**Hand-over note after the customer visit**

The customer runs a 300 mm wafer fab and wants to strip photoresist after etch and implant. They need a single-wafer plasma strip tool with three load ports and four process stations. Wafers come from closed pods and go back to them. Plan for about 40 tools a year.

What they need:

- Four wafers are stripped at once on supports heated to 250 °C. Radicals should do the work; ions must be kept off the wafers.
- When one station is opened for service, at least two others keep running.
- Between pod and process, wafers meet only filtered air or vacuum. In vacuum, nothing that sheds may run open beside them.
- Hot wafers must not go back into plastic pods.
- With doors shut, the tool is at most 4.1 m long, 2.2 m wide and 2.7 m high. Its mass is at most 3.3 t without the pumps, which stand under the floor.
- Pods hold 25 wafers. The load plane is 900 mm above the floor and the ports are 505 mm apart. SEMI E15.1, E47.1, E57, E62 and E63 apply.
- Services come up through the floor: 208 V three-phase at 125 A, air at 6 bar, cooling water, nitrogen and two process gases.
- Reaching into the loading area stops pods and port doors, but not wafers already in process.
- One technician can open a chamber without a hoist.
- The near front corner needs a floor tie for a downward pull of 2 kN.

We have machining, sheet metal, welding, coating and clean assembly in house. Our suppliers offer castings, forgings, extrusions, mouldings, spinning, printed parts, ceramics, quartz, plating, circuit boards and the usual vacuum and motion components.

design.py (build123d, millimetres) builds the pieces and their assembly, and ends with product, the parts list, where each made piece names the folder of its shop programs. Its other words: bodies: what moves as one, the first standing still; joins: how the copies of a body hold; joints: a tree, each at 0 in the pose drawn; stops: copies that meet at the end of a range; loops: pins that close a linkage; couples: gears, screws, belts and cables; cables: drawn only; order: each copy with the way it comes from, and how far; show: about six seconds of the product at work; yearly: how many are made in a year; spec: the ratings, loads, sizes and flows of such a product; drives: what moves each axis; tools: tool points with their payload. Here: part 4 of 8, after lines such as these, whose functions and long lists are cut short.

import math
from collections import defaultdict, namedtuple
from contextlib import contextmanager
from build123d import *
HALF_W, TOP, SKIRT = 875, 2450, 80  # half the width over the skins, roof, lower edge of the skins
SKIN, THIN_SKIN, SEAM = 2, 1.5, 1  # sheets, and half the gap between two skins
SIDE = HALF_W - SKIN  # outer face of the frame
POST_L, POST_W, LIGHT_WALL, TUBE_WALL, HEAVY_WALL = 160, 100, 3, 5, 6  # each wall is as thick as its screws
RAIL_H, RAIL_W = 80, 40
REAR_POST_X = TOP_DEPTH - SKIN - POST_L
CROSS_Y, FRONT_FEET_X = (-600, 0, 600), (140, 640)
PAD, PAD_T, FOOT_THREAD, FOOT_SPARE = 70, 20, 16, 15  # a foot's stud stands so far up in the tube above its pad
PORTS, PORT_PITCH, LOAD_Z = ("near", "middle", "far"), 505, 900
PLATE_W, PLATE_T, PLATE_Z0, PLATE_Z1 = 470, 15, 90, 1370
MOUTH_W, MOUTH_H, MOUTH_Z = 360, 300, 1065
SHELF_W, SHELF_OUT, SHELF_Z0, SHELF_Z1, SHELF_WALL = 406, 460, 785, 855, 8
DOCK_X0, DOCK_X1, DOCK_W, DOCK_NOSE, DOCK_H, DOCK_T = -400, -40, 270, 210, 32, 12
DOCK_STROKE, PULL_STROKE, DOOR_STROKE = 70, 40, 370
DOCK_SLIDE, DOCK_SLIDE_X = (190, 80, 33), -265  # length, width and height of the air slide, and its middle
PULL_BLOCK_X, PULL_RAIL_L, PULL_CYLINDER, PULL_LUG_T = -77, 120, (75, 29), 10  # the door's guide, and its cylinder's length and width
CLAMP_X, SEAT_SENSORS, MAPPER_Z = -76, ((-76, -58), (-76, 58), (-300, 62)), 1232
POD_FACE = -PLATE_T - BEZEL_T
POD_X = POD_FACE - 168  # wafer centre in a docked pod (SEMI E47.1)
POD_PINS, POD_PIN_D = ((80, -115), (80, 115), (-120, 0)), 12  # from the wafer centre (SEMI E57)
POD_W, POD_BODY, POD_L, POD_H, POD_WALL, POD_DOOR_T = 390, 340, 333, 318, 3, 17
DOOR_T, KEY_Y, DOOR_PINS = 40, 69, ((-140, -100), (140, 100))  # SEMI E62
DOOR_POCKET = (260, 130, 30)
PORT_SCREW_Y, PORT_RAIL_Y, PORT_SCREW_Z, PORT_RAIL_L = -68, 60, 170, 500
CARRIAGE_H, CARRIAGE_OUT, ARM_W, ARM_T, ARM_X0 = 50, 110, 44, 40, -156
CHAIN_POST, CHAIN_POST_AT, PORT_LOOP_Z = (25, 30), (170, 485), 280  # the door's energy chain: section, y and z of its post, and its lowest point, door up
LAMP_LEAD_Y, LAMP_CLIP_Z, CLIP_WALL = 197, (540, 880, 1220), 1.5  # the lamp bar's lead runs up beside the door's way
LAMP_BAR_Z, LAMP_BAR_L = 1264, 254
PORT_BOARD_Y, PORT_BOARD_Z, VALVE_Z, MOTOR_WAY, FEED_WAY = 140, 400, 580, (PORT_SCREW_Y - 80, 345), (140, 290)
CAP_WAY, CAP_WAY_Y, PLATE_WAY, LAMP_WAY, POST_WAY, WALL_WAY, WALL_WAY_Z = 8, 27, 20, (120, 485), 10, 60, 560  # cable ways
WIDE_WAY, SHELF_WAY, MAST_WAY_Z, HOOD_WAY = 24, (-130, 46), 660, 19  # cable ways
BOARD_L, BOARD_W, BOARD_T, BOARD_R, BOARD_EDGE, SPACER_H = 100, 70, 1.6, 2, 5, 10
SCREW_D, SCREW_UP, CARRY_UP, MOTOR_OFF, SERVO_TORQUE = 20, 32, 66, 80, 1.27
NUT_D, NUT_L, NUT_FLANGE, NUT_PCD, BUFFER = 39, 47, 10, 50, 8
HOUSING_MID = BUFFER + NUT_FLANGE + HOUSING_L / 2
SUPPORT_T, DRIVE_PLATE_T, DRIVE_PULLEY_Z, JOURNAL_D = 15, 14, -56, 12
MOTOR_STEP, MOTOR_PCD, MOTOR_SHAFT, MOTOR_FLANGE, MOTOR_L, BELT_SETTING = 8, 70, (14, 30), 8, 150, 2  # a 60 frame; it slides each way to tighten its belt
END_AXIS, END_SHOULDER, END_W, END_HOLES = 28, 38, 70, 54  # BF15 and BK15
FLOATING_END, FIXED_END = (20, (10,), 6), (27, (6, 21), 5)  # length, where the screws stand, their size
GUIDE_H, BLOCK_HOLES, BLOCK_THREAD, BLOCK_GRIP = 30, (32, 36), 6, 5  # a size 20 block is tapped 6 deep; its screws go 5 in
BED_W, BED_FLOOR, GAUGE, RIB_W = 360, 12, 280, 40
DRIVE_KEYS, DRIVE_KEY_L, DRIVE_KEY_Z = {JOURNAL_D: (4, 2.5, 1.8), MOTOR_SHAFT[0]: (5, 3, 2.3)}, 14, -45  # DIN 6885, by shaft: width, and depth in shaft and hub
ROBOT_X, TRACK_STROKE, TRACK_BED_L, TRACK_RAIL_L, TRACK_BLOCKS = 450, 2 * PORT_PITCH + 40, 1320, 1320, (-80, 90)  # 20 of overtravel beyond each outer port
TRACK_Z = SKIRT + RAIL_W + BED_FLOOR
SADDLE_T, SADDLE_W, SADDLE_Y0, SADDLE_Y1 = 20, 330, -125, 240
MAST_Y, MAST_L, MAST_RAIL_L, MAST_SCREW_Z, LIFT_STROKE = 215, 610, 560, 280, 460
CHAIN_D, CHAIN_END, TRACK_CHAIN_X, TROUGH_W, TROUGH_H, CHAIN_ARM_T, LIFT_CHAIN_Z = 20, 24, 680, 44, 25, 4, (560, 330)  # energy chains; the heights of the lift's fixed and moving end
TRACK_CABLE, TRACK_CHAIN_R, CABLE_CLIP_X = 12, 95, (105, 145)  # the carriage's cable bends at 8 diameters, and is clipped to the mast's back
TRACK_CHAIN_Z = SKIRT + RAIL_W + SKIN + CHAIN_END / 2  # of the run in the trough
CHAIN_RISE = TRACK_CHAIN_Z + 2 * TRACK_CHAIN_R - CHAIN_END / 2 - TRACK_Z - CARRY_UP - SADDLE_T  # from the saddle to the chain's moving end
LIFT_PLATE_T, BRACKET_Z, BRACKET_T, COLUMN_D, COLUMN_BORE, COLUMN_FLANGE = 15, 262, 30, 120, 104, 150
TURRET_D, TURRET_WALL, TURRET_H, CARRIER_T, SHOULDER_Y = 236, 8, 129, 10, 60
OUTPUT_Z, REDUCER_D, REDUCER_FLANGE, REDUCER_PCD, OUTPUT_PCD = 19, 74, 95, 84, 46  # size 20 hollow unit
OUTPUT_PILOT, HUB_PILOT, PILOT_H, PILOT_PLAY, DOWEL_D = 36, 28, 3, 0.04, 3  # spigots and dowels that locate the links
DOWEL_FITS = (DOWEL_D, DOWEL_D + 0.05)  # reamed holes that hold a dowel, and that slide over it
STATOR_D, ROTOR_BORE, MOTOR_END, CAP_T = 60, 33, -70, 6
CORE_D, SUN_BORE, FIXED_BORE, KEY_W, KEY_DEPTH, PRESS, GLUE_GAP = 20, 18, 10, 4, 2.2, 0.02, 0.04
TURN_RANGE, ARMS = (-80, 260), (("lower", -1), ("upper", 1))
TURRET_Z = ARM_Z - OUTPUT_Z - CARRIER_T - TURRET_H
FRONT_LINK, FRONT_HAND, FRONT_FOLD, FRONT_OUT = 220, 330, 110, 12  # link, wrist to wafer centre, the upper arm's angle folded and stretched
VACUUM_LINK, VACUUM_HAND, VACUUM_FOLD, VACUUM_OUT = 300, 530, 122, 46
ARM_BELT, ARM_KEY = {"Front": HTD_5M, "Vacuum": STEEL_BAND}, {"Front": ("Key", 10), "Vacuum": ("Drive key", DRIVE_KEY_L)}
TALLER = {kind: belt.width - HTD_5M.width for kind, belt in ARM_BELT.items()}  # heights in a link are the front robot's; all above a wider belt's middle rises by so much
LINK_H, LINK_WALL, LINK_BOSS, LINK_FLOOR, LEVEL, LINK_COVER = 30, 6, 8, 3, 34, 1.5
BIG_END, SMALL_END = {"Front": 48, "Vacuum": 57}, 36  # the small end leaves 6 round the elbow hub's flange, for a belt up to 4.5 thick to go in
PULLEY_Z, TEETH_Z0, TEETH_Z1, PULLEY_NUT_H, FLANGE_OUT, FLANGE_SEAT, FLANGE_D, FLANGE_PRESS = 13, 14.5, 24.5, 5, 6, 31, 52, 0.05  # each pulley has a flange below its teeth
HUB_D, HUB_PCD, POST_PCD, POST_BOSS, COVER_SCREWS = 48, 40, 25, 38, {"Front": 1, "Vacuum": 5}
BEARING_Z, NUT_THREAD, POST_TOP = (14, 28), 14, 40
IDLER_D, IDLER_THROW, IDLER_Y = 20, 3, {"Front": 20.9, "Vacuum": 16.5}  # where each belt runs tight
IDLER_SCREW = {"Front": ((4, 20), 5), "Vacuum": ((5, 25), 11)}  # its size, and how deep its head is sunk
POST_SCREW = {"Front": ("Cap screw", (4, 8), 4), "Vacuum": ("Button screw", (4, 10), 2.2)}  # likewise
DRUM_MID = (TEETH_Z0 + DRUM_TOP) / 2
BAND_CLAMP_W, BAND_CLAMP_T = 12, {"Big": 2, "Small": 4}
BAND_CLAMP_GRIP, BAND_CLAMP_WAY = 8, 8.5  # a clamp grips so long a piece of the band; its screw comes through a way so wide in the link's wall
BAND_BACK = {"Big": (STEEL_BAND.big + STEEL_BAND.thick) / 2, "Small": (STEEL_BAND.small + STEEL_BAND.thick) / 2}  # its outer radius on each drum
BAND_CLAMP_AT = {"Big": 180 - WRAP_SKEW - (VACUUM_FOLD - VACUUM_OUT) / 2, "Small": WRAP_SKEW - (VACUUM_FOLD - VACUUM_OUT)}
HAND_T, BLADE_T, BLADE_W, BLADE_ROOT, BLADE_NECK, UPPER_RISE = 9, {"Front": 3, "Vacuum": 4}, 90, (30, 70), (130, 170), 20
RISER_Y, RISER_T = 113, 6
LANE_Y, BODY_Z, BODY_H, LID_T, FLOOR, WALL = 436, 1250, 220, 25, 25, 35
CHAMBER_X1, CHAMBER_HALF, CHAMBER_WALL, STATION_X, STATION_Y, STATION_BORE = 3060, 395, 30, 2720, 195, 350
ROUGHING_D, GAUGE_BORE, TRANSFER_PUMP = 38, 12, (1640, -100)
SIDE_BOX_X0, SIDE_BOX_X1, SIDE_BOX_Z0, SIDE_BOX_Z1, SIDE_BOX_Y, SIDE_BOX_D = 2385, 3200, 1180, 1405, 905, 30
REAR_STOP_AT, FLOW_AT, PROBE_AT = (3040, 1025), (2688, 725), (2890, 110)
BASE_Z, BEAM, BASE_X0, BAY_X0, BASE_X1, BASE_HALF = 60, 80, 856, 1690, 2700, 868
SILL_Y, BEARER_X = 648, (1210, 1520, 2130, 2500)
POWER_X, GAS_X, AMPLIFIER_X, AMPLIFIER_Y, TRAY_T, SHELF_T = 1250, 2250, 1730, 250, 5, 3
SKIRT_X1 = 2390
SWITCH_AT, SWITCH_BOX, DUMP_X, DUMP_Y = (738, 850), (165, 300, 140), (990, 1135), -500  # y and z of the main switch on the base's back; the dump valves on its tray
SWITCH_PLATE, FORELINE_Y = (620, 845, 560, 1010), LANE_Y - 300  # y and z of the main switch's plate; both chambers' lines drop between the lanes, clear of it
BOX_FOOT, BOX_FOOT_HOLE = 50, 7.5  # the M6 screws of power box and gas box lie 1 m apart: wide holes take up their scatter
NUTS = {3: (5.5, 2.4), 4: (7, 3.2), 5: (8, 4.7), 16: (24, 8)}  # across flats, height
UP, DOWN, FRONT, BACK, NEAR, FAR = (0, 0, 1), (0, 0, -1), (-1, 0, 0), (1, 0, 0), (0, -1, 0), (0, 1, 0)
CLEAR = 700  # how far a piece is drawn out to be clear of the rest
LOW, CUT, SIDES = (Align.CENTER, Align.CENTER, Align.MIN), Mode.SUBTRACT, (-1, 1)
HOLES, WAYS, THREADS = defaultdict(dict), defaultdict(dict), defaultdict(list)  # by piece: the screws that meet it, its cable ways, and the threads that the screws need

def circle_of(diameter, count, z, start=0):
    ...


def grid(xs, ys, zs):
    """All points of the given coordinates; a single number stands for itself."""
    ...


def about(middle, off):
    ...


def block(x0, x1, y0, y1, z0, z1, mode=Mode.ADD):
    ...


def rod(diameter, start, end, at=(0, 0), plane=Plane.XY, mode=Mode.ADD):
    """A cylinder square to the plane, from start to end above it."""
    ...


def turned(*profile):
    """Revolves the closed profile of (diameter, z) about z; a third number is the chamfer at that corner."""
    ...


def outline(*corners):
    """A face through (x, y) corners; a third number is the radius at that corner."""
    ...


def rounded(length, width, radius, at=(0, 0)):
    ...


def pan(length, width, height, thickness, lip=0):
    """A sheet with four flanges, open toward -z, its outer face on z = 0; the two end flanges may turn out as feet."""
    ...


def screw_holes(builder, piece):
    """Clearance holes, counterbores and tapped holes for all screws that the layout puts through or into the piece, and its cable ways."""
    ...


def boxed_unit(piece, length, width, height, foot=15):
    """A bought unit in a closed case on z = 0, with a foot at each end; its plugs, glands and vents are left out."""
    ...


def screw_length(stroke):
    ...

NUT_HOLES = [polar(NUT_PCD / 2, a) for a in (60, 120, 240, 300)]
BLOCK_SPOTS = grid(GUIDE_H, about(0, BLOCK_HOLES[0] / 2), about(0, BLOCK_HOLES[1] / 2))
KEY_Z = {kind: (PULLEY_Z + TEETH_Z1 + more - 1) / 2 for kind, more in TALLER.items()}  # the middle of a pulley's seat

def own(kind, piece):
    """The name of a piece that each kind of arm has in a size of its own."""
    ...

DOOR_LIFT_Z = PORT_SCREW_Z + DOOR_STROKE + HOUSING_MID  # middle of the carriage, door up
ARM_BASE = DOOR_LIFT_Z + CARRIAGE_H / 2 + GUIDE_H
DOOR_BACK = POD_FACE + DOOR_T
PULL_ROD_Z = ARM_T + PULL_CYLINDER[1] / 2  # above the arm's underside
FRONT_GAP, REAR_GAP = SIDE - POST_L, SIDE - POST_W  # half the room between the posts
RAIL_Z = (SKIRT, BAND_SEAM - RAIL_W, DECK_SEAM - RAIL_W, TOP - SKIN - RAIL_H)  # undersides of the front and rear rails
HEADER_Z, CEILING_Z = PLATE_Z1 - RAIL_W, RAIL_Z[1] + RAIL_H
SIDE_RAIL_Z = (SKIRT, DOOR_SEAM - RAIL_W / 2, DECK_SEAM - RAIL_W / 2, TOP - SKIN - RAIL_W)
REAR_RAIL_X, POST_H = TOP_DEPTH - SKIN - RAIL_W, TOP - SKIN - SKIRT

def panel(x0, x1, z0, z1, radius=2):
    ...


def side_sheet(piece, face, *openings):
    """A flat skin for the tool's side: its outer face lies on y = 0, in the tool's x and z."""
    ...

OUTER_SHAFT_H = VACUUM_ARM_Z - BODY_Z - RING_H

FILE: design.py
def make_switch_plate():
    """Welded to the backs of a column and a bay post."""
    with BuildPart() as plate:
        extrude(Plane.YZ * panel(*SWITCH_PLATE, 6), amount=TRAY_T)
        screw_holes(plate, "Switch plate")
    return plate.part


def make_main_switch():
    with BuildPart() as switch:
        add(boxed_unit("Main switch", *SWITCH_BOX))
        rod(90, SWITCH_BOX[2], SWITCH_BOX[2] + 8)
        block(-9, 9, -55, 55, SWITCH_BOX[2] + 8, SWITCH_BOX[2] + 40)  # its handle, which takes three padlocks, has no joint
    return switch.part


def make_side_box():
    with BuildPart() as box:
        pan(SIDE_BOX_X1 - SIDE_BOX_X0, SIDE_BOX_Z1 - SIDE_BOX_Z0, SIDE_BOX_D, THIN_SKIN)
        screw_holes(box, "Side box")
    return box.part


STANDOFF_L = SIDE_BOX_Y - THIN_SKIN - LANE_Y - CHAMBER_HALF


def make_stop_plate():
    """Lies on the near chamber's side and on the stop arm, behind the lid strut, and carries the rear stop button."""
    low, high = about(REAR_STOP_AT[1], 68)
    return side_sheet("Stop plate", outline((SKIRT_X1 + 10, 850), (2790, 850), (2790, low, 10), (SIDE_BOX_X1, low, 20), (SIDE_BOX_X1, high, 20), (2790, high, 10), (2790, BODY_Z + 25), (SKIRT_X1 + 10, BODY_Z + 25)))


def make_lid_switch():
    """Springs back to off when it is let go; its knob has no joint."""
    with BuildPart() as switch:
        extrude(rounded(44, 56, 6), amount=24)
        rod(30, 24, 30)
        block(-4, 4, -15, 15, 30, 44)
        screw_holes(switch, "Lid switch")
    return switch.part


def make_flow_switch():
    with BuildPart() as switch:
        block(-45, 45, -45, 0, -55, 55)
        fillet(switch.edges().filter_by(Axis.Y), 8)
        rod(30, 45, 62, (10, 10), Plane.XZ)
        rod(26, 55, 80, (0, -24))
        screw_holes(switch, "Flow switch")
    return switch.part


def make_gauge():
    with BuildPart() as gauge:
        turned((0, 0), (70, 0), (70, 14, 2), (62, 14), (62, 11), (0, 11))
        block(-1, 1, -6, 26, 11, 12.5)  # pointer
        with Locations((0, 0, 11)):
            with PolarLocations(26, 11, start_angle=-45, angular_range=297):
                Box(6, 1, 1, mode=CUT)
        screw_holes(gauge, "Gauge")
    return gauge.part


def make_regulator():
    with BuildPart() as regulator:
        turned((0, 0), (46, 0), (46, 16), (58, 16), (58, 52, 5), (0, 52))
        with Locations((0, 0, 34)):
            with PolarLocations(31, 8):
                Cylinder(5, 36, mode=CUT)
        screw_holes(regulator, "Regulator")
    return regulator.part


def make_needle_valve():
    with BuildPart() as valve:
        turned((0, 0), (44, 0), (44, 12, 2), (12, 12), (12, 24), (28, 24), (28, 42, 2), (0, 42))
        screw_holes(valve, "Needle valve")
    return valve.part


def make_button_strip():
    with BuildPart() as bar:
        block(-140, 140, -9, 9, 0, 10)
        with Locations((0, 0, 10)):
            with GridLocations(62, 1, 5, 1):
                Cylinder(9, 14, align=LOW)
        screw_holes(bar, "Button strip")
    return bar.part


def make_base_tray():
    with BuildPart() as tray:
        extrude(rounded(BASE_X1 - BASE_X0 - 10, 2 * SILL_Y - BEAM - 20, 5), amount=TRAY_T)
        screw_holes(tray, "Base tray")
    return tray.part


# ---------------------------------------------------------------- Layout: where each copy stands, what holds it, and when it goes in

HERE = Location()
PLACES, BODIES = defaultdict(list), defaultdict(list, frame=[])
ORDER, JOINS, JOINTS, STOPS, COUPLES, LOOPS, DRIVES, TOOLS, CABLES = [[] for _ in range(9)]


def seat(at=(0, 0, 0), z=UP, x=None):
    """The place with this origin, z axis and x axis."""
    return Plane(at, x or (FAR if abs(z[0]) == 1 else BACK), z).location


def opposite(way):
    return tuple(-v for v in way)


def way_out(way, travel, then):
    return ([tuple(v * travel for v in way), *then],) if then else (way, travel)


def tidy(vector):
    return [round(v, 5) + 0 for v in vector]


def copies(piece, part):
    return [place * part for place in PLACES[piece]]


def in_piece(copy, frame, at, way):
    """The piece of a copy, and a point and direction of the frame as that piece sees them."""
    piece, number = copy.rsplit("-", 1)
    back = PLACES[piece][int(number) - 1].inverse() * frame
    start = (back * Pos(*at)).position
    return piece, start, (back * Pos(Vector(at) + Vector(way))).position - start


class Rig:
    """A place to work at: its frame, the body that takes the pieces, the steps of assembly that they join, and whether it lies in vacuum."""

    def __init__(self, frame=HERE, body="frame", steps=ORDER, vacuum=False):
        self.frame, self.body, self.steps, self.vacuum = frame, body, steps, vacuum

    def at(self, place):
        return Rig(self.frame * place, self.body, self.steps, self.vacuum)

    def on(self, body):
        return Rig(self.frame, body, self.steps, self.vacuum)

    def inside(self):
        return Rig(self.frame, self.body, self.steps, True)

    def point(self, at):
        return tidy((self.frame * Pos(*at)).position)

    def way(self, way):
        return tidy((self.frame * Pos(*way)).position - self.frame.position)

    def place(self, piece, place=HERE, **joins):
        PLACES[piece].append(self.frame * place)
        copy = f"{piece}-{len(PLACES[piece])}"
        BODIES[self.body].append(copy)
        for kind, others in joins.items():
            JOINS.extend([copy, other, kind] for other in ([others] if isinstance(others, str) else others))
        return copy

    def step(self, names, way=UP, travel=CLEAR):
        """The copies come from that way; a list of moves is their path outward, and a word says how they are made in place."""
        if isinstance(way, str):
            how = {"in_place": way}
        elif isinstance(way, list):
            how = {"path": [self.way(move) for move in way]}
        else:
            how = {"from": self.way(way), "travel": travel}
        self.steps.append({"put": names, **(how if self.steps else {})})
        return names

    def put(self, piece, place=HERE, way=UP, travel=CLEAR, **joins):
        return self.step([self.place(piece, place, **joins)], way, travel)[0]

    def put_all(self, piece, places, way=UP, travel=CLEAR, **joins):
        return self.step([self.place(piece, place, **joins) for place in places], way, travel)

    @contextmanager
    def aside(self, name, way=UP, travel=CLEAR):
        """What is put inside this block is built on the bench, and then comes in as one."""
        bench = Rig(self.frame, self.body, [], self.vacuum)
        yield bench
        self.steps.append({"group": name, "steps": bench.steps})
        self.step(["@" + name], way, travel)

    def holes(self, size, way, points, through, into=None, sunk=0):
        """For screws or rods that start at the points: they pass through some copies, and are threaded into one."""
        (d, length), through = size, [through] if isinstance(through, str) else through
        for at in points:
            for copy in (*through, *[into] * bool(into)):
                piece, start, along = in_piece(copy, self.frame, at, way)
                key = (*[round(v, 2) for v in (*start, *along)], d, length, copy == into)
                HOLES[piece][key] = (start, along, d, length, sunk, copy == into)

    def screw(self, size, way, points, through, into=None, sunk=0, kind="Cap screw", beyond=5, then=()):
        """Screws in such holes, their heads bearing at the points; then is the rest of their way out."""
        self.holes(size, way, points, through, into, sunk)
        (d, length), kind = size, "Vented " + kind.lower() if self.vacuum else kind
        return self.put_all(f"{kind} M{d}x{length}", [seat(at, opposite(way)) for at in points], *way_out(opposite(way), length + sunk + beyond, then))

    def button(self, size, way, points, through, into):
        return self.screw(size, way, points, through, into, kind="Button screw")

    def bolt(self, size, way, points, through, grip, kind="Cap screw", then=()):
        """Screws through sheets too thin for a thread, each with a nut at grip from its head."""
        self.screw(size, way, points, through, kind=kind)
        self.put_all(f"Hex nut M{size[0]}", [seat(Vector(at) + Vector(way) * grip, way) for at in points], *way_out(way, size[1] - grip + 2, then))

    def joint(self, name, kind, at=(0, 0, 0), axis=UP, limits=None, **more):
        """A joint on this body; gives the rig of the body that it moves, which has the joint's name."""
        JOINTS.append({"name": name, "type": kind, "on": self.body, "moves": name, "at": self.point(at), "axis": self.way(axis), **({"range": list(limits)} if limits else {}), **more})
        return self.on(name)

    def bore(self, d, way, at, length, *through):
        """A plain hole, such as a cable way, through these copies."""
        for copy in through:
            piece, start, along = in_piece(copy, self.frame, at, way)
            WAYS[piece][tuple(round(v, 2) for v in (*start, *along))] = (start, along, d, length)

    def dowel(self, points, fast, depth):
        """Dowels that are pressed into holes so deep in a copy's top, and stand out of it by a pilot's height."""
        for at in points:
            self.bore(DOWEL_FITS[0], DOWN, at, depth, fast)
        self.put_all("Dowel 3x8", [Pos(x, y, z + PILOT_H - 8) for x, y, z in points], travel=12, press=fast)

    def dowel_holes(self, points, loose, depth):
        """The sliding fits for them, in the copy that goes on top."""
        for at in points:
            self.bore(DOWEL_FITS[1], UP, at, depth, loose)

    def cable(self, d, *route, finish="black rubber", sweeping=False):
        """A cable along corners, which it rounds, or sweeping through the points; a body's name among them says what carries those that follow, and a fourth number is a bend's radius."""
        body, points, through = self.body, [], []
        for item in route:
            body, points = (item, points) if isinstance(item, str) else (body, points + [(body, Vector(item[:3]), item[3] if len(item) > 3 else 5 * d)])
        for k, (body, at, radius) in enumerate(points):
            back, ahead = at - points[max(k - 1, 0)][1], points[min(k + 1, len(points) - 1)][1] - at
            if sweeping or k in (0, len(points) - 1):
                through.append((body, at, sum((v.normalized() for v in (back, ahead) if v.length), Vector())))
            else:
                cut = min(radius, back.length * (0.9 if k == 1 else 0.49), ahead.length * (0.9 if k == len(points) - 2 else 0.49))
                through += [(body, at - back.normalized() * cut, back), (body, at + ahead.normalized() * cut, ahead)]
        CABLES.append({"d": d, "finish": finish, "through": [[body, [round(v, 1) for v in self.point(at)], [round(v, 3) for v in self.way(way.normalized())]] for body, at, way in through]})


def drive(joint, by, rated, peak, speed, **more):
    DRIVES.append({"joint": joint, "by": list(by), "rated": rated, "peak": peak, "speed": speed, **more})


def stops(joint, limits, *pairs):
    STOPS.extend({"joint": joint, "at": at, "between": list(pair)} for at, pair in zip(limits, pairs * 2))


def lay_stroke_unit(rig, name, fixed, moving, kind, limits, force, speed, way=UP, at=(0, 0, 0), axis=UP):
    """A bought actuator whose stroke ends in itself; gives the rig that it moves, and its two copies."""
    moved = rig.joint(name, kind, at, axis, limits)
    unit = rig.step([rig.place(fixed), moved.place(moving)], way)
    if kind == "slide":
        stops(name, limits, unit)
    drive(name, unit, force, force, speed)
    return moved, *unit


def lay_screw_axis(rig, name, kind, stroke, lead, drawn, base, base_t, **more):
    """Motor, belt and ball screw on a base; gives the nut's housing, which belongs to the new body."""
    # The track's long screw is held at both ends, which lifts its whirling speed from 2200 to 3250 rpm.
    tail_kind, (_, tail_holes, tail_d) = ("Held", FIXED_END) if kind == "Track" else ("End", FLOATING_END)
    limits, end, nut_z = (-drawn, stroke - drawn), screw_length(stroke), BUFFER + drawn
    rig.joint(name, "slide", limits=limits, **more)
    screw, rotor = rig.joint(name + " screw", "hinge").body, rig.joint(name + " rotor", "hinge", (0, MOTOR_OFF, 0)).body
    plate_z = -SUPPORT_T - DRIVE_PLATE_T
    with rig.aside(name + " drive", BACK) as bench:
        plate = bench.put("Drive plate", Pos(0, 0, -SUPPORT_T))
        support, race = bench.step([bench.place("Fixed support"), bench.on(screw).place("Fixed support race")])
        bench.screw((5, 20), DOWN, circle_of(50, 4, -5.5, 45), support, plate, sunk=5.5)
        low = bench.put("Buffer", glue=support)
        motor = bench.at(Pos(0, MOTOR_OFF, -SUPPORT_T - MOTOR_STEP))
        servo = motor.step([motor.place("Servo motor"), motor.on(rotor).place("Servo rotor")])
        motor.bolt((5, 20), DOWN, circle_of(MOTOR_PCD, 4, MOTOR_FLANGE, 45), servo[0], MOTOR_FLANGE + DRIVE_PLATE_T - MOTOR_STEP)
        with bench.aside(name + " spindle") as spindle:
            shaft, nut = spindle.step([spindle.on(screw).place(kind + " screw"), spindle.on(name).place(kind + " nut", Pos(0, 0, nut_z))])
            housing = spindle.on(name).put("Nut housing", Pos(0, 0, nut_z + NUT_FLANGE))
            spindle.on(name).screw((5, 20), UP, [(*at, nut_z) for at in NUT_HOLES], nut, housing)
        bench.on(screw).put("Drive key", Pos(0, JOURNAL_D / 2 - DRIVE_KEYS[JOURNAL_D][1], DRIVE_KEY_Z) * Rot(0, 0, 90), [(0, 5, 0), (0, 0, -40)], press=shaft)
        pulleys = []
        for piece, body, y, bore in (("Motor", rotor, MOTOR_OFF, MOTOR_SHAFT[0]), ("Drive", screw, 0, JOURNAL_D)):
            pulleys.append(bench.on(body).put(piece + " pulley", Pos(0, y, DRIVE_PULLEY_Z), DOWN))
            bench.on(body).screw((4, 6), FRONT, [(bore / 2 + 6, y, DRIVE_PULLEY_Z + 15.5)], [], pulleys[-1], kind="Set screw")
        belt = bench.put("Drive belt", seat((0, 0, DRIVE_PULLEY_Z + 1.5), UP, FAR), "wound")
        with bench.aside(name + " end") as tail:
            far_end, _ = tail.step([tail.place(tail_kind + " support", Pos(0, 0, end)), tail.on(screw).place(tail_kind + " support race", Pos(0, 0, end), press=shaft)])
            high = tail.put("Buffer", Pos(0, 0, end - BUFFER), DOWN, glue=far_end)
    rig.screw((6, 20), BACK, grid(-SCREW_UP - base_t + 6.5, (-29, 38), plate_z + DRIVE_PLATE_T / 2), base, plate, sunk=6.5)
    shim = rig.put(tail_kind + " shim", Pos(0, 0, end), UP, 60)
    rig.screw((tail_d, 45), FRONT, grid(END_SHOULDER - END_AXIS - 6.5, about(0, END_HOLES / 2), [end + z for z in tail_holes]), [far_end, shim], base, sunk=6.5)
    COUPLES.append({"follows": screw, "drive": name, "ratio": 360 / lead, "between": [shaft, nut], "unit": True})
    COUPLES.append({"follows": rotor, "drive": screw, "between": pulleys, "belt": belt})
    stops(name, limits, (nut, low), (nut, high))
    force = round(SERVO_TORQUE * 2000 * math.pi / lead * 0.9)
    drive(name, servo, force, 3 * force, 50 * lead, brake=True)
    return housing


def lay_guide(rig, kind, body, base, blocks, screws):
    """A rail along z on x = 0, with its blocks on the moving body; the screws stand on its 60 mm pitch, and the holes left empty aren't drawn."""
    rail, *_ = rig.step([rig.place(kind + " rail"), *[rig.on(body).place(kind + " block", Pos(0, 0, z)) for z in blocks]], BACK)
    rig.screw((5, 20), FRONT, grid(9, 0, screws), rail, base, sunk=8.5)


def screw_to_riders(rig, plate, thickness, housing, riders, head=12, length=20, deep=0):
    """Fixes a plate, whose underside lies on x = 0, to a nut housing at the origin and, by screws so long, to guide blocks at (y, z)."""
    rig.screw((5, max(20, head + 8)), FRONT, grid(head, about(0, 25), about(0, 10)), plate, housing, sunk=thickness - head)
    for y, z in riders:
        screw_to_block(rig.at(Pos(-deep, y, z)), plate, thickness + deep, length)


def screw_to_block(rig, plate, thickness, length):
    """The block's top lies on x = 0."""
    rig.screw((5, length), FRONT, [(length - BLOCK_GRIP, y, z) for _, y, z in BLOCK_SPOTS], plate, sunk=thickness - length + BLOCK_GRIP)


def lay_chain_end(rig, base, through=()):
    """Its tab lies on x = 0, and its chain leaves along z."""
    rig.button((4, 10), FRONT, grid(3, 0, (-7, 7)), [rig.put("Chain end", way=BACK, travel=30), *through], base)


def lay_actuator(rig, name, kind, ratio, carrier, axis, limits, speed, angle):
    """Motor and reducer in a carrier plate, the output drawn at this angle; gives the output and the core tube."""
    rig.joint(name, "hinge", (0, 0, OUTPUT_Z), axis, limits)
    spun = rig.joint(name + " rotor", "hinge", axis=axis)
    case, output, wave = rig.step([rig.place(kind + " reducer"), rig.on(name).place(kind + " reducer output", Rot(0, 0, angle)), spun.place(kind + " wave generator")])
    with spun.aside(name + " rotor", DOWN) as bench:
        shaft = bench.put("Rotor shaft")
        rotor = bench.put("Motor rotor", Pos(0, 0, -52), DOWN, glue=shaft)
    spun.screw((3, 35), UP, circle_of(27.5, 3, -62.5), shaft, wave)
    with rig.aside(name + " stator", DOWN) as bench:
        housing = bench.put("Motor housing")
        stator = bench.put("Motor stator", Pos(0, 0, -50), glue=housing)
    rig.screw((3, 30), DOWN, circle_of(REDUCER_PCD, 6, 8), [case, carrier], housing)
    spun.put("Encoder ring", Pos(0, 0, -62), DOWN, glue=shaft)
    foot = MOTOR_END - CAP_T
    with rig.aside(name + " cap", DOWN) as bench:
        cap = bench.put("Motor cap", Pos(0, 0, MOTOR_END))
        reader = bench.put("Encoder reader", Pos(0, 0, MOTOR_END))
        bench.screw((3, 12), UP, grid(31.5, (-7, 7), foot), cap, reader)
        bench.put_all("Cap bush", [seat((0, y, foot), DOWN) for y in about(0, CAP_WAY_Y)], DOWN, press=cap)
        core = bench.put("Core tube", way=DOWN)
        bench.screw((3, 12), UP, circle_of(30, 3, foot - 4, 60), core, cap)
    rig.screw((3, 12), UP, circle_of(88, 4, foot, 45), cap, housing)
    COUPLES.append({"follows": spun.body, "drive": name, "ratio": -ratio, "between": [wave, output], "unit": True})
    torque = round(0.5 * ratio * 0.65)  # 0.5 N m through a reducer of 65% efficiency
    drive(name, (stator, rotor), torque, 2 * torque, speed)
    return output, core


def lay_keyed_pulley(rig, kind, piece, shaft, bore):
    """The key clocks it, and the nut clamps it on the shaft's shoulder."""
    rig.put(ARM_KEY[kind][0], Pos(bore / 2 - 2, 0, KEY_Z[kind]), [(5, 0, 0), (0, 0, 40)], press=shaft)
    pulley = rig.put(own(kind, piece))
    rig.put(piece + " nut", Pos(0, 0, TEETH_Z1 + TALLER[kind]))
    return pulley


def lay_pivot(rig, name, kind, pivot, link_copy, axis, angle):
    """An elbow or wrist on the end of a link, its hub drawn at this angle; gives its post and its hub.

    The hub slides onto the post with its bearings, and the nut clamps their inner rings against the spacer; they are drawn before it closes the last 0.1."""
    spot, more, elbow = [(POST_PCD / 2, 0, LINK_BOSS)], TALLER[kind], pivot == "Elbow"
    boss = 0 if elbow else more
    if elbow:  # its post holds a pulley, so it is clocked
        rig.dowel(spot, link_copy, LINK_BOSS)
    pin = rig.put(own(kind, "Elbow post") if elbow else "Wrist post", Pos(0, 0, boss))
    if elbow:
        rig.dowel_holes(spot, pin, 4)
    head, size, sunk = POST_SCREW[kind]
    rig.screw(size, UP, circle_of(POST_PCD, 4, sunk + boss, 45), link_copy, pin, sunk=sunk + boss, kind=head)
    moved = rig.joint(name, "hinge", (0, 0, TEETH_Z1), axis)
    with moved.at(Rot(0, 0, angle)).aside(name + " hub") as bench:
        wheel = bench.put(own(kind, pivot + " hub"))
        if elbow and kind == "Front":
            bench.put("Pulley flange", Pos(0, 0, PULLEY_Z), DOWN, press=wheel)
        for z, way in zip(BEARING_Z, (DOWN, UP)):
            level = Pos(0, 0, z + more)
            bench.step([bench.place("Hybrid bearing 6802 outer", level, press=wheel), bench.on(rig.body).place("Hybrid bearing 6802 inner", level)], way)
            if way == DOWN:
                bench.on(rig.body).put("Bearing spacer", Pos(0, 0, 5) * level)
        bench.dowel([(HUB_PCD / 2, 0, LEVEL + more)], wheel, 7 if elbow else LEVEL - PULLEY_Z)
    rig.put("Preload nut", Pos(0, 0, BEARING_Z[1] + more + 5))
    return pin, wheel


def lay_band(rig, link_copy, drums, side):
    """A band is looped round its big and its small drum, and screwed to each through the link's wall; side is that of its idler."""
    band = rig.put("Vacuum belt", seat((0, 0, DRUM_MID), (0, 0, side)), "wound")
    for (size, angle), x, drum in zip(BAND_CLAMP_AT.items(), (0, VACUUM_LINK), drums):
        body = next(name for name, members in BODIES.items() if drum in members)
        spot, head = rig.on(body).at(Pos(x, 0, DRUM_MID) * Rot(0, 0, side * angle)), (BAND_BACK[size] + BAND_CLAMP_T[size], 0, 0)
        clamp = spot.put(size + " band clamp", way=[(1.5, 0, 0), (0, 0, 40)])
        spot.bore(BAND_CLAMP_WAY, BACK, head, 2 * LINK_WALL, link_copy)
        spot.screw((4, 10), FRONT, [head], clamp, drum, kind="Button screw", beyond=2 * LINK_WALL)
    return band


def lay_belt(rig, kind, length, link_copy, pulleys, side=1):
    """A link's belt is looped round the small pulley, slid down onto the big one at the origin, and then tightened by its idler."""
    if kind == "Vacuum":
        y, belt = side * IDLER_Y[kind], lay_band(rig, link_copy, pulleys, side)
    else:
        y, belt = IDLER_Y[kind], rig.put("Front belt", Pos(0, 0, TEETH_Z0 + 0.5), "wound")
    idler = rig.put(own(kind, "Idler"), Pos(length / 2, y, 0), [(0, math.copysign(2, y), 0), (0, 0, 40)])
    size, sunk = IDLER_SCREW[kind]
    rig.screw(size, DOWN, [(length / 2 + IDLER_THROW, y, size[1] + 0.5)], idler, link_copy, sunk=sunk)
    return belt


def lay_link_cover(rig, kind, piece, link_copy, length, r0, r1):
    """A vacuum link's cover is screwed down all along, which makes a closed box of it against twisting."""
    lean, count, top = math.cos(math.asin((r0 - r1) / length)), COVER_SCREWS[kind], LINK_H + TALLER[kind] + LINK_COVER
    along = [(share * length, side * (r0 + share * (r1 - r0) - LINK_WALL / 2) / lean, top) for share in [(k + 0.5) / count for k in range(count)] for side in SIDES]
    cover = rig.put(f"{kind} {piece} cover", Pos(0, 0, top - LINK_COVER))
    rig.button((3, 8), DOWN, [(LINK_WALL / 2 - r0, 0, top), (length + r1 - LINK_WALL / 2, 0, top), *along], cover, link_copy)


OUTPUT_DOWEL = [(0, OUTPUT_PCD / 2, 0)]


def screw_to_output(rig, copy, output):
    """Six screws hold a link on an output's pilot and dowel; on a vacuum shaft they stand between the roller ring's screws."""
    rig.dowel_holes(OUTPUT_DOWEL, copy, LINK_BOSS)
    if rig.vacuum:
        rig.screw((4, 12), DOWN, [at for at in circle_of(OUTPUT_PCD, 8, LINK_BOSS - 4) if abs(at[0]) > 1], copy, output, sunk=4)
    else:
        rig.screw((4, 16), DOWN, circle_of(OUTPUT_PCD, 6, LINK_BOSS), copy, output)

def lay_arm(rig, name, kind, length, fold, reach, output, sun_shaft, sun_body):
    """Two links and their belts, reaching along x from z = 0; gives the rig of the hand, and the wrist hub."""
    axis, belt, level = DOWN if fold > 0 else UP, ARM_BELT[kind], LEVEL + TALLER[kind]
    upper = rig.on(reach).at(Rot(0, 0, fold))
    elbow, wrist = "elbow " + name, "wrist " + name
    upper.dowel(OUTPUT_DOWEL, output, OUTER_SHAFT_H if rig.vacuum else 6)
    with upper.aside("upper arm " + name) as bench:
        arm = bench.put(kind + " upper arm")
        pin, elbow_hub = lay_pivot(bench.at(Pos(length, 0, 0)), elbow, kind, "Elbow", arm, axis, -2 * fold)
    screw_to_output(upper, arm, output)
    sun = lay_keyed_pulley(rig.on(sun_body), kind, "Sun pulley", sun_shaft, SUN_BORE)
    first_belt = lay_belt(upper, kind, length, arm, (sun, elbow_hub))
    lay_link_cover(upper, kind, "upper arm", arm, length, BIG_END[kind], SMALL_END)
    fore = upper.on(elbow).at(Pos(length, 0, level) * Rot(0, 0, -2 * fold))
    with fore.aside("forearm " + name) as bench:
        forearm = bench.put(kind + " forearm")
        _, wrist_hub = lay_pivot(bench.at(Pos(length, 0, 0)), wrist, kind, "Wrist", forearm, axis, fold)
    fore.dowel_holes([(HUB_PCD / 2, 0, 0)], forearm, LINK_BOSS)
    fore.screw((3, 12), DOWN, circle_of(HUB_PCD, 4, LINK_BOSS, 45), forearm, elbow_hub)
    key_way = upper.at(Pos(length, 0, level))
    pulley = lay_keyed_pulley(key_way, kind, "Elbow pulley", pin, FIXED_BORE)
    second_belt = lay_belt(fore.at(seat((length, 0, 0), UP, FRONT)), kind, length, forearm, (wrist_hub, pulley), -1)
    lay_link_cover(fore, kind, "forearm", forearm, length, SMALL_END, BIG_END[kind])
    # Each belt's driving pulley stands still on the link before, so the next link turns back against the one that carries the belt.
    COUPLES.append({"follows": elbow, "drive": reach, "ratio": -belt.big / belt.small, "between": [elbow_hub, sun], "belt": first_belt})
    COUPLES.append({"follows": wrist, "drive": elbow, "ratio": -belt.small / belt.big, "between": [wrist_hub, pulley], "belt": second_belt})
    return fore.on(wrist).at(Pos(length, 0, level) * Rot(0, 0, fold)), wrist_hub


def lay_hand(rig, piece, wrist_hub):
    plate = rig.put(piece)
    rig.dowel_holes([(HUB_PCD / 2, 0, 0)], plate, HAND_T)
    rig.screw((3, 8), DOWN, circle_of(HUB_PCD, 4, 3, 45), plate, wrist_hub, sunk=HAND_T - 3, kind="Button screw")
    return plate


def lay_blade(rig, kind, plate, reach, payload, wafer=False):
    thick, spots = BLADE_T[kind], grid((BLADE_ROOT[0] + 6, BLADE_ROOT[1] - 6), 0, 0)
    rig.dowel(spots, plate, HAND_T)
    blade = rig.put(kind + " blade")
    rig.dowel_holes(spots, blade, thick)
    rig.button((4, 10), DOWN, grid((BLADE_ROOT[0] + 10, BLADE_ROOT[1] - 10), (-15, 15), thick), blade, plate)
    TOOLS.append({"on": blade, "at": rig.point((reach, 0, thick)), "payload_kg": payload})
    if wafer:
        rig.put("Wafer", Pos(reach, 0, thick), rests=blade)


def lay_front_robot(rig):
    """Built on its track bed; gives the bed."""
    along = rig.at(seat((ROBOT_X, -TRACK_STROKE / 2 - HOUSING_MID, TRACK_Z + SCREW_UP), FAR, UP))
    middle = along.at(Pos(CARRY_UP - SCREW_UP, 0, TRACK_STROKE / 2 + HOUSING_MID))
    bed = middle.put("Track bed", Pos(-CARRY_UP, 0, -TRACK_BED_L / 2))
    housing = lay_screw_axis(along, "track", "Track", TRACK_STROKE, 20, TRACK_STROKE / 2, bed, BED_FLOOR)
    gauge = about(0, GAUGE / 2)
    for y in gauge:
        lay_guide(middle.at(Pos(-GUIDE_H, y, 0)), "Track", "track", bed, TRACK_BLOCKS, list(range(-540, 541, 180)))
    deck, base = TRACK_Z + CARRY_UP, rig.at(Pos(ROBOT_X, 0, 0))
    face = seat((0, MAST_Y - CARRY_UP, MAST_SCREW_Z + HOUSING_MID), UP, NEAR)
    with base.on("track").aside("mast") as bench:
        mast = bench.put("Mast", seat((0, MAST_Y, deck + SADDLE_T), UP, NEAR))
        nut_housing = lay_screw_axis(bench.at(seat((0, MAST_Y - SCREW_UP, MAST_SCREW_Z), UP, NEAR)), "lift", "Lift", LIFT_STROKE, 10, 0, mast, BED_FLOOR)
        rail_mid = LIFT_STROKE / 2 - 6
        for y in gauge:
            lay_guide(bench.at(face * Pos(-GUIDE_H, y, rail_mid)), "Lift", "lift", mast, [-rail_mid], (-270, -150, -30, 90, 210, 270))
        saddle = bench.put("Saddle", Pos(0, 0, deck), DOWN)
        bench.screw((8, 25), UP, grid(about(0, GAUGE / 2), (MAST_Y - 22, MAST_Y), deck + 11), saddle, mast, sunk=11)
        back = bench.at(seat((0, MAST_Y + BED_FLOOR, MAST_SCREW_Z + 250), FAR))
        bench.bore(WIDE_WAY, FAR, (MOTOR_OFF, MAST_Y, MAST_WAY_Z), BED_FLOOR, mast)
        bench.put("Mast bush", seat((MOTOR_OFF, MAST_Y + BED_FLOOR, MAST_WAY_Z), FAR), FAR, press=mast)
        amplifier = back.put("Servo amplifier")
        back.screw((4, 12), DOWN, grid(about(0, 137.5), about(0, 80), 3), amplifier, mast)
        lay_chain_end(bench.at(seat((-BED_W / 2, MAST_Y + BED_FLOOR / 2, LIFT_CHAIN_Z[0]), UP, FRONT)), mast)
        arm = bench.put("Chain arm", Pos(0, 0, deck + SADDLE_T))
        bench.screw((5, 12), DOWN, grid((SADDLE_W / 2 - 43, SADDLE_W / 2 - 12), 0, deck + SADDLE_T + CHAIN_ARM_T), arm, saddle)
        bench.bore(12, UP, (BED_W / 2 - 8, 0, deck + SADDLE_T), CHAIN_ARM_T, arm)  # the key reaches a screw of the track bed through it
        lay_chain_end(bench.at(seat((TRACK_CHAIN_X - ROBOT_X, 0, deck + SADDLE_T + CHAIN_RISE), NEAR, UP)), arm)
        bench.put_all("Cable clip", [seat((x, MAST_Y + BED_FLOOR, TRACK_CHAIN_Z + 2 * TRACK_CHAIN_R), FAR) for x in CABLE_CLIP_X], FAR, 20, glue=mast)
    screw_to_riders(middle.on("track"), saddle, SADDLE_T, housing, [(y, z) for y in gauge for z in TRACK_BLOCKS])
    lift = base.on("lift")
    with lift.aside("lift bracket", NEAR, 150) as bench:
        plate = bench.put("Lift plate", Pos(face.position))
        bracket = bench.put("Lift bracket", Pos(0, 0, BRACKET_Z), NEAR)
        bench.screw((8, 25), NEAR, grid((-55, -20, 20, 55), MAST_Y - CARRY_UP - 8.5, BRACKET_Z + BRACKET_T / 2), plate, bracket, sunk=8.5)
    screw_to_riders(lift.at(face), plate, LIFT_PLATE_T, nut_housing, [(y, 0) for y in gauge], head=8, length=12)
    lay_chain_end(lift.at(seat((-BED_W / 2, MAST_Y - CARRY_UP - LIFT_PLATE_T / 2, LIFT_CHAIN_Z[1]), UP, FRONT)), plate)
    column = lift.put("Lift column", Pos(0, 0, BRACKET_Z + BRACKET_T))
    lift.screw((6, 20), DOWN, circle_of(136, 6, BRACKET_Z + BRACKET_T + 10), column, bracket)
    top = lift.at(Pos(0, 0, TURRET_Z - OUTPUT_Z))
    with top.aside("turn actuator") as bench:
        head = bench.put("Column head")
        output, _ = lay_actuator(bench, "turn", "Turn", 100, head, UP, TURN_RANGE, 240, 180)
    top.screw((4, 20), DOWN, circle_of((COLUMN_D + COLUMN_BORE) / 2, 6, 0, 30), head, column)
    turn = base.on("turn").at(Pos(0, 0, TURRET_Z) * Rot(0, 0, 180))
    turn.dowel(OUTPUT_DOWEL, output, 6)
    turret = turn.put("Turret")
    screw_to_output(turn, turret, output)
    top, shoulders = turn.at(Pos(0, 0, TURRET_H + CARRIER_T)), {}
    with top.aside("shoulders") as bench:
        carrier = bench.put("Turret deck")
        for name, side in ARMS:
            shoulders[name] = lay_actuator(bench.at(Pos(0, side * SHOULDER_Y, 0)), "reach " + name, "Arm", 50, carrier, (0, 0, -side), (0, FRONT_FOLD - FRONT_OUT), 180, side * FRONT_FOLD)
    top.screw((4, 20), DOWN, circle_of(TURRET_D - TURRET_WALL, 6, 0), carrier, turret)
    wrists = [lay_arm(top.at(Pos(0, side * SHOULDER_Y, OUTPUT_Z)), name, "Front", FRONT_LINK, side * FRONT_FOLD, "reach " + name, *shoulders[name], "turn") for name, side in ARMS]
    for (name, side), (wrist, wheel) in zip(ARMS, wrists):
        if name == "lower":
            plate, rise = lay_hand(wrist, "Lower hand", wheel), 0
        else:
            riser, rise = lay_hand(wrist, "Upper hand riser", wheel), UPPER_RISE
            spots = grid((-15, 15), RISER_Y, HAND_T + rise - 8)
            wrist.dowel(spots, riser, HAND_T + rise - 8)
            plate = wrist.put("Upper hand", Pos(0, 0, HAND_T + rise - 8))
            wrist.dowel_holes(spots, plate, 8)
            wrist.screw((4, 16), DOWN, grid((-6, 6), RISER_Y, HAND_T + rise), plate, riser)
        lay_blade(wrist.at(Pos(0, -side * SHOULDER_Y, HAND_T + rise)), "Front", plate, FRONT_HAND, 1, wafer=name == "upper")
    return bed


def lay_unit(rig, piece, length, width, base, foot=15, size=(4, 8), sheet=0):
    """A boxed unit, screwed down by its feet, or bolted through a sheet so thick."""
    unit, feet = rig.put(piece), grid(about(0, (length + foot) / 2), about(0, width / 2 - 15), 3)
    if sheet:
        rig.bolt((4, 10), DOWN, feet, [unit, base], 3 + sheet, "Button screw")
    else:
        rig.screw(size, DOWN, feet, unit, base)
    return unit


def lay_large_box(rig, piece, length, width, tray):
    """A boxed unit whose feet have wide holes."""
    unit, feet = rig.put(piece), grid(about(0, (length + BOX_FOOT) / 2), about(0, width / 2 - 15), 3)
    for at in feet:
        rig.bore(BOX_FOOT_HOLE, DOWN, at, 3, unit)
    rig.screw((6, 16), DOWN, feet, [], tray)


def lay_earth(rig, base):
    """An earth terminal with a screw of its own; its wires leave at x = LUG_L."""
    rig.button((5, 10), DOWN, [(0, 0, 2)], rig.put("Earth lug", travel=30), base)


def lay_panel_earth(rig, sheet, at):
    """An earth terminal on the back of a side panel, whose face is y = 0."""
    lug = rig.put("Earth lug", seat((at[0], SKIN, at[1]), FAR, BACK), FAR, 30)
    rig.bolt((5, 10), FAR, [(at[0], 0, at[1])], [sheet, lug], SKIN + 2, "Button screw")


def lay_cover_switch(rig, base):
    rig.screw((4, 20), DOWN, grid((-11, 11), -5, 14), rig.put("Cover switch", travel=20), base)


def lay_wafer_sensor(rig, base, thickness):
    sensor, spots = rig.put("Wafer sensor", travel=40), grid((-23, 23), 0, 6)
    rig.bore(GAUGE_BORE, DOWN, (0, 0, 0), thickness, base)
    if thickness > SKIN:
        rig.screw((4, 12), DOWN, spots, sensor, base)
    else:
        rig.bolt((4, 12), DOWN, spots, [sensor, base], 6 + thickness)


def lay_key_unit(rig, name, base):
    """A quarter-turn key that passes through the plate whose back is z = 0."""
    with rig.aside(name) as unit:
        keyed, case, _ = lay_stroke_unit(unit, name, "Key actuator", "Key spindle", "hinge", (0, 90), 1.5, 90)
        keyed.screw((3, 4), FRONT, [(7, 0, -4)], [], keyed.put("Latch key", way=DOWN), kind="Set screw")
    rig.screw((3, 30), DOWN, [(-17, -17, 24), (17, 17, 24)], case, base)


def lay_door_pull(rig, pull, carriage):
    """The door's arm runs on a rail in a size 20 block, which bears 200 N m: the door's weight asks 17, the cylinder's push 55. z = 0 is the arm's underside; gives the arm."""
    rig.joint(pull, "slide", (PULL_BLOCK_X, 0, -10), BACK, (0, PULL_STROKE))
    lug_x, rail_x = -CARRIAGE_OUT, ARM_X0 + PULL_RAIL_L / 2
    with rig.aside("arm of " + pull, BACK) as bench:
        arm = bench.on(pull).put("Door arm")
        rail, _ = bench.step([bench.on(pull).place("Pull rail", seat((rail_x, 0, 0), BACK, DOWN)), bench.place("Pull block", seat((PULL_BLOCK_X, 0, 0), BACK, DOWN))], DOWN)
        bench.on(pull).screw((6, 40), DOWN, grid(about(rail_x, 30), 0, ARM_T - 7), arm, rail, sunk=7)
        ram, case = bench.step([bench.place("Pull rod", Pos(lug_x, 0, 0)), bench.on(pull).place("Pull cylinder", Pos(lug_x, 0, 0))])
        bench.on(pull).screw((3, 12), DOWN, grid((lug_x + 16, lug_x + PULL_CYLINDER[0]), about(0, ARM_W / 2 - 3.5), ARM_T + 4), case, arm)
    screw_to_block(rig.at(seat((PULL_BLOCK_X, 0, -GUIDE_H), BACK, DOWN)), carriage, CARRIAGE_H, 25)
    lug = rig.put("Pull lug", Pos(lug_x, 0, 0), FRONT)
    rig.screw((5, 20), BACK, grid(lug_x - PULL_LUG_T, ARM_W / 2 + 9, (-GUIDE_H - 10, -GUIDE_H - 34)), lug, carriage)
    rig.screw((4, 16), BACK, [(lug_x - PULL_LUG_T, 0, PULL_ROD_Z)], lug, ram)
    stops(pull, (PULL_STROKE,), (ram, case))
    drive(pull, (ram, case), 90, 120, 50)
    return arm


def lay_board(rig, piece, base):
    corners = grid(about(0, BOARD_L / 2 - BOARD_EDGE), about(0, BOARD_W / 2 - BOARD_EDGE), 0)
    rig.put_all("Board spacer", [Pos(*at) for at in corners])
    rig.put(piece, Pos(0, 0, SPACER_H))
    rig.screw((3, 16), DOWN, [(x, y, SPACER_H + BOARD_T) for x, y, _ in corners], [], base)


def lay_port(rig, name):
    """A load port with its door drive; gives the plate, the dock plate and the door's dowels."""
    plate, front = rig.put("Port plate"), rig.at(Pos(-PLATE_T, 0, 0))
    front.put("Port bezel", Pos(0, 0, MOUTH_Z), FRONT, glue=plate)
    front.put_all("Plate bush", [seat((0, *at), FRONT) for at in (MOTOR_WAY, FEED_WAY, LAMP_WAY)], FRONT, press=plate)
    bar = front.put("Lamp bar", Pos(0, 0, LAMP_BAR_Z), FRONT)
    rig.button((3, 20), FRONT, grid(0, about(0, LAMP_BAR_L / 2 - 6), LAMP_BAR_Z), plate, bar)
    lift, pull, dock = "door lift " + name, "door pull " + name, "dock " + name
    housing = lay_screw_axis(front.at(seat((-SCREW_UP, PORT_SCREW_Y, PORT_SCREW_Z), UP, FRONT)), lift, "Door", DOOR_STROKE, 10, DOOR_STROKE, plate, PLATE_T, after={pull: PULL_STROKE})
    rail_z = PORT_SCREW_Z + PORT_RAIL_L / 2 - 10
    lay_guide(front.at(seat((0, PORT_RAIL_Y, rail_z), UP, FRONT)), "Door", lift, plate, [DOOR_LIFT_Z - rail_z], (-240, -120, 0, 120, 240))
    carriage = rig.on(lift).put("Door carriage", Pos(0, 0, DOOR_LIFT_Z), FRONT)
    screw_to_riders(front.on(lift).at(seat((-CARRY_UP, PORT_SCREW_Y, DOOR_LIFT_Z), UP, FRONT)), carriage, CARRIAGE_OUT - PLATE_T - CARRY_UP, housing,
                    [(PORT_SCREW_Y - PORT_RAIL_Y, 0)], head=17, length=25, deep=CARRY_UP - GUIDE_H)
    arm, pulled = lay_door_pull(rig.on(lift).at(Pos(0, 0, ARM_BASE)), pull, carriage), rig.on(pull)
    with pulled.aside("door " + name, BACK) as bench:
        face = bench.at(Pos(POD_FACE, 0, MOUTH_Z))
        door = face.put("Port door")
        dowels = face.put_all("Dowel 8x30", [seat((-14, *at), BACK) for at in DOOR_PINS], FRONT, press=door)
        for side, label in zip(SIDES, "ab"):
            lay_key_unit(face.at(seat((DOOR_T - DOOR_POCKET[2], side * KEY_Y, 0), BACK, UP)), f"key {name} {label}", door)
        mapper = bench.put("Mapper", Pos(DOOR_BACK, 0, MAPPER_Z), BACK)
        bench.screw((4, 20), FRONT, grid(DOOR_BACK + 12, (-22, 22), MAPPER_Z - 32), mapper, door, sunk=10)
        cover = face.put("Door cover", Pos(DOOR_T, 0, 0), BACK)
        face.button((3, 8), FRONT, grid(DOOR_T + LINK_COVER, about(0, DOOR_POCKET[0] / 2 + 7), about(0, DOOR_POCKET[1] / 2 + 7)), cover, door)
        upright = bench.put("Door post", Pos(DOOR_BACK, 0, ARM_BASE), BACK)
        bench.screw((6, 45), FRONT, grid(DOOR_BACK + ARM_T - 7, (-18, 18), (MOUTH_Z - 140, MOUTH_Z - 96)), upright, door, sunk=7)
    pulled.screw((6, 45), FRONT, grid(DOOR_BACK + ARM_T - 7, (-12, 12), about(ARM_BASE + ARM_T / 2, 11)), upright, arm, sunk=7)
    stops(pull, (0,), (door, plate))
    holder = front.put("Chain post", seat((0, *CHAIN_POST_AT), FRONT, NEAR), FRONT)
    rig.screw((5, 20), FRONT, grid(-5.5, CHAIN_POST_AT[0], about(CHAIN_POST_AT[1], 7)), plate, holder, sunk=5.5)
    lay_chain_end(rig.at(seat((-CARRIAGE_OUT, *CHAIN_POST_AT), DOWN, FRONT)), holder)
    lay_chain_end(rig.on(lift).at(seat((-CARRIAGE_OUT, PORT_RAIL_Y, DOOR_LIFT_Z), DOWN, FRONT)), carriage)
    rig.put_all("Lead clip", [seat((0, LAMP_LEAD_Y, z), BACK, UP) for z in LAMP_CLIP_Z], BACK, 20, glue=plate)
    lay_board(front.at(seat((0, PORT_BOARD_Y, PORT_BOARD_Z), FRONT, UP)), "Port board", plate)
    lay_unit(front.at(seat((0, PORT_BOARD_Y, VALVE_Z), FRONT, UP)), "Valve block", 100, 60, plate, 12, (4, 12))
    shelf = rig.put("Port shelf", Pos(0, 0, SHELF_Z0), FRONT)
    rig.screw((8, 25), FRONT, grid(-8.5, (-150, 150), (SHELF_Z0 + 16, SHELF_Z1 - 16)), plate, shelf, sunk=8.5)
    rig.put("Shelf bush", Pos(*SHELF_WAY, SHELF_Z1), travel=20, press=shelf)
    on_shelf = rig.at(seat((DOCK_SLIDE_X, 0, SHELF_Z1), UP, FRONT))
    docked, slide, table = lay_stroke_unit(on_shelf, dock, "Dock slide", "Dock table", "slide", (0, DOCK_STROKE), 110, 50, UP, (0, 0, 9), BACK)
    on_shelf.screw((4, 12), DOWN, grid((-80, 80), about(0, DOCK_SLIDE[1] / 2 + 6), 6), slide, shelf)
    with rig.on(dock).at(Pos(0, 0, LOAD_Z)).aside("stage " + name) as bench:
        stage = bench.put("Dock plate")
        bench.put_all("Seat sensor", [Pos(*at, -20) for at in SEAT_SENSORS], DOWN, glue=stage)
        lay_key_unit(bench.at(seat((CLAMP_X, 0, -DOCK_T), DOWN)), "clamp " + name, stage)
    docked.screw((5, 12), DOWN, grid((-60, 60), (-25, 25), LOAD_Z - SHELF_Z1 - 6), stage, table, sunk=6)
    rig.on(dock).put_all("Pod pin", [Pos(POD_X + x, y, LOAD_Z) for x, y in POD_PINS], glue=stage)
    return plate, stage, dowels


def lay_pod(rig, name, stage, dowels):
    """Such a door rests on the two dowels, and the turned keys hold it on. A third key, turned in the pod's foot, holds the pod down on its pins."""
    shut, pull, docked = name == "far", "door pull " + name, rig.on("dock " + name).at(Pos(POD_FACE, 0, LOAD_Z))
    door_place = Pos(0, 0, MOUTH_Z - LOAD_Z)
    if not shut:
        docked.on(pull).put("Pod door", door_place, FRONT, rests=dowels)
    with docked.aside("pod " + name, [(0, 0, 15), (-CLEAR, 0, 0)]) as bench:
        shell = bench.put("Pod shell", rests=stage)
        bench.put("Pod flange" if shut else "Pale pod flange", Pos(POD_X - POD_FACE, 0, POD_H + 10), glue=shell)
        if shut:
            bench.put("Pod door", door_place, BACK, rests=shell)  # its own latches hold it
    # The port's door is drawn back while the pod is set down.
    rig.steps[-1]["aside"] = {copy: [PULL_STROKE, 0, 0] for body in (pull, f"key {name} a", f"key {name} b") for copy in BODIES[body]}


def lay_foot_pad(rig, member):
    """Under a tube, which has a hole for the foot's stud."""
    rig.bore(FOOT_THREAD + 2, UP, (0, 0, 0), HEAVY_WALL + 1, member)
    rig.put("Foot pad", way=DOWN, weld=member)


def lay_foot(rig, height):
    """It screws out by 15 and in by 10, and its nut locks it against the pad."""
    with rig.aside(f"foot {len(PLACES['Thin nut M16']) + 1}", DOWN) as bench:
        bench.put("Base foot")
        bench.put("Thin nut M16", Pos(0, 0, height - PAD_T - NUTS[FOOT_THREAD][1]))


def lay_front_frame(rig):
    """The welded frame on its feet; gives its members by name."""
    def along_y(x, z, half):
        return seat((x + RAIL_W / 2, -half, z + RAIL_H / 2), FAR)

    tubes = {}
    tubes["front", -1] = rig.put("Near front post", Pos(POST_W / 2, POST_L / 2 - SIDE, SKIRT))
    heights = (*RAIL_Z, HEADER_Z)
    front = rig.put_all("Front rail", [along_y(0, z, FRONT_GAP) for z in heights], FAR, weld=tubes["front", -1])
    tubes["front", 1] = rig.put("Far front post", Pos(POST_W / 2, SIDE - POST_L / 2, SKIRT), FAR, weld=front)
    struts = rig.put_all("Port strut", [Pos(RAIL_W / 2, side * PORT_PITCH / 2, SKIRT + RAIL_H) for side in SIDES], FRONT, weld=(front[0], front[-1]))
    cross = rig.put_all("Cross tube", [seat((RAIL_W, y, SKIRT + RAIL_W / 2), BACK) for y in CROSS_Y], BACK, weld=front[0])
    for side, name in zip(SIDES, ("Near", "Far")):
        rails = tubes["side rails", side] = rig.put_all("Side rail", [seat((POST_W, side * (SIDE - RAIL_W / 2), z + RAIL_W / 2), BACK) for z in SIDE_RAIL_Z], BACK, weld=tubes["front", side])
        tubes["rear", side] = rig.put(name + " rear post", Pos(REAR_POST_X + POST_L / 2, side * (SIDE - POST_W / 2), SKIRT), BACK, weld=rails)
    rear = rig.put_all("Rear rail", [along_y(REAR_RAIL_X, z, REAR_GAP) for z in RAIL_Z], BACK, weld=(tubes["rear", -1], tubes["rear", 1]))
    JOINS.extend([tube_copy, rear[0], "weld"] for tube_copy in cross)
    feet = [(tube_copy, x, y) for tube_copy, y in zip(cross[::2], CROSS_Y[::2]) for x in FRONT_FEET_X]
    for tube_copy, x, y in feet:
        lay_foot_pad(rig.at(Pos(x, y, SKIRT)), tube_copy)
    floor = rig.put("Floor grille", Pos(0, 0, SKIRT), DOWN, 40)
    for member, y in (*zip(cross, CROSS_Y), *[(tubes["side rails", side][0], side * (SIDE - RAIL_W / 2)) for side in SIDES]):
        rig.button((5, 10), UP, grid((250, 560), y, SKIRT - SKIN), floor, member)
    for _, x, y in feet:
        lay_foot(rig.at(Pos(x, y, 0)), SKIRT)
    return tubes | {"front rails": front, "rear rails": rear, "struts": struts, "cross": cross}
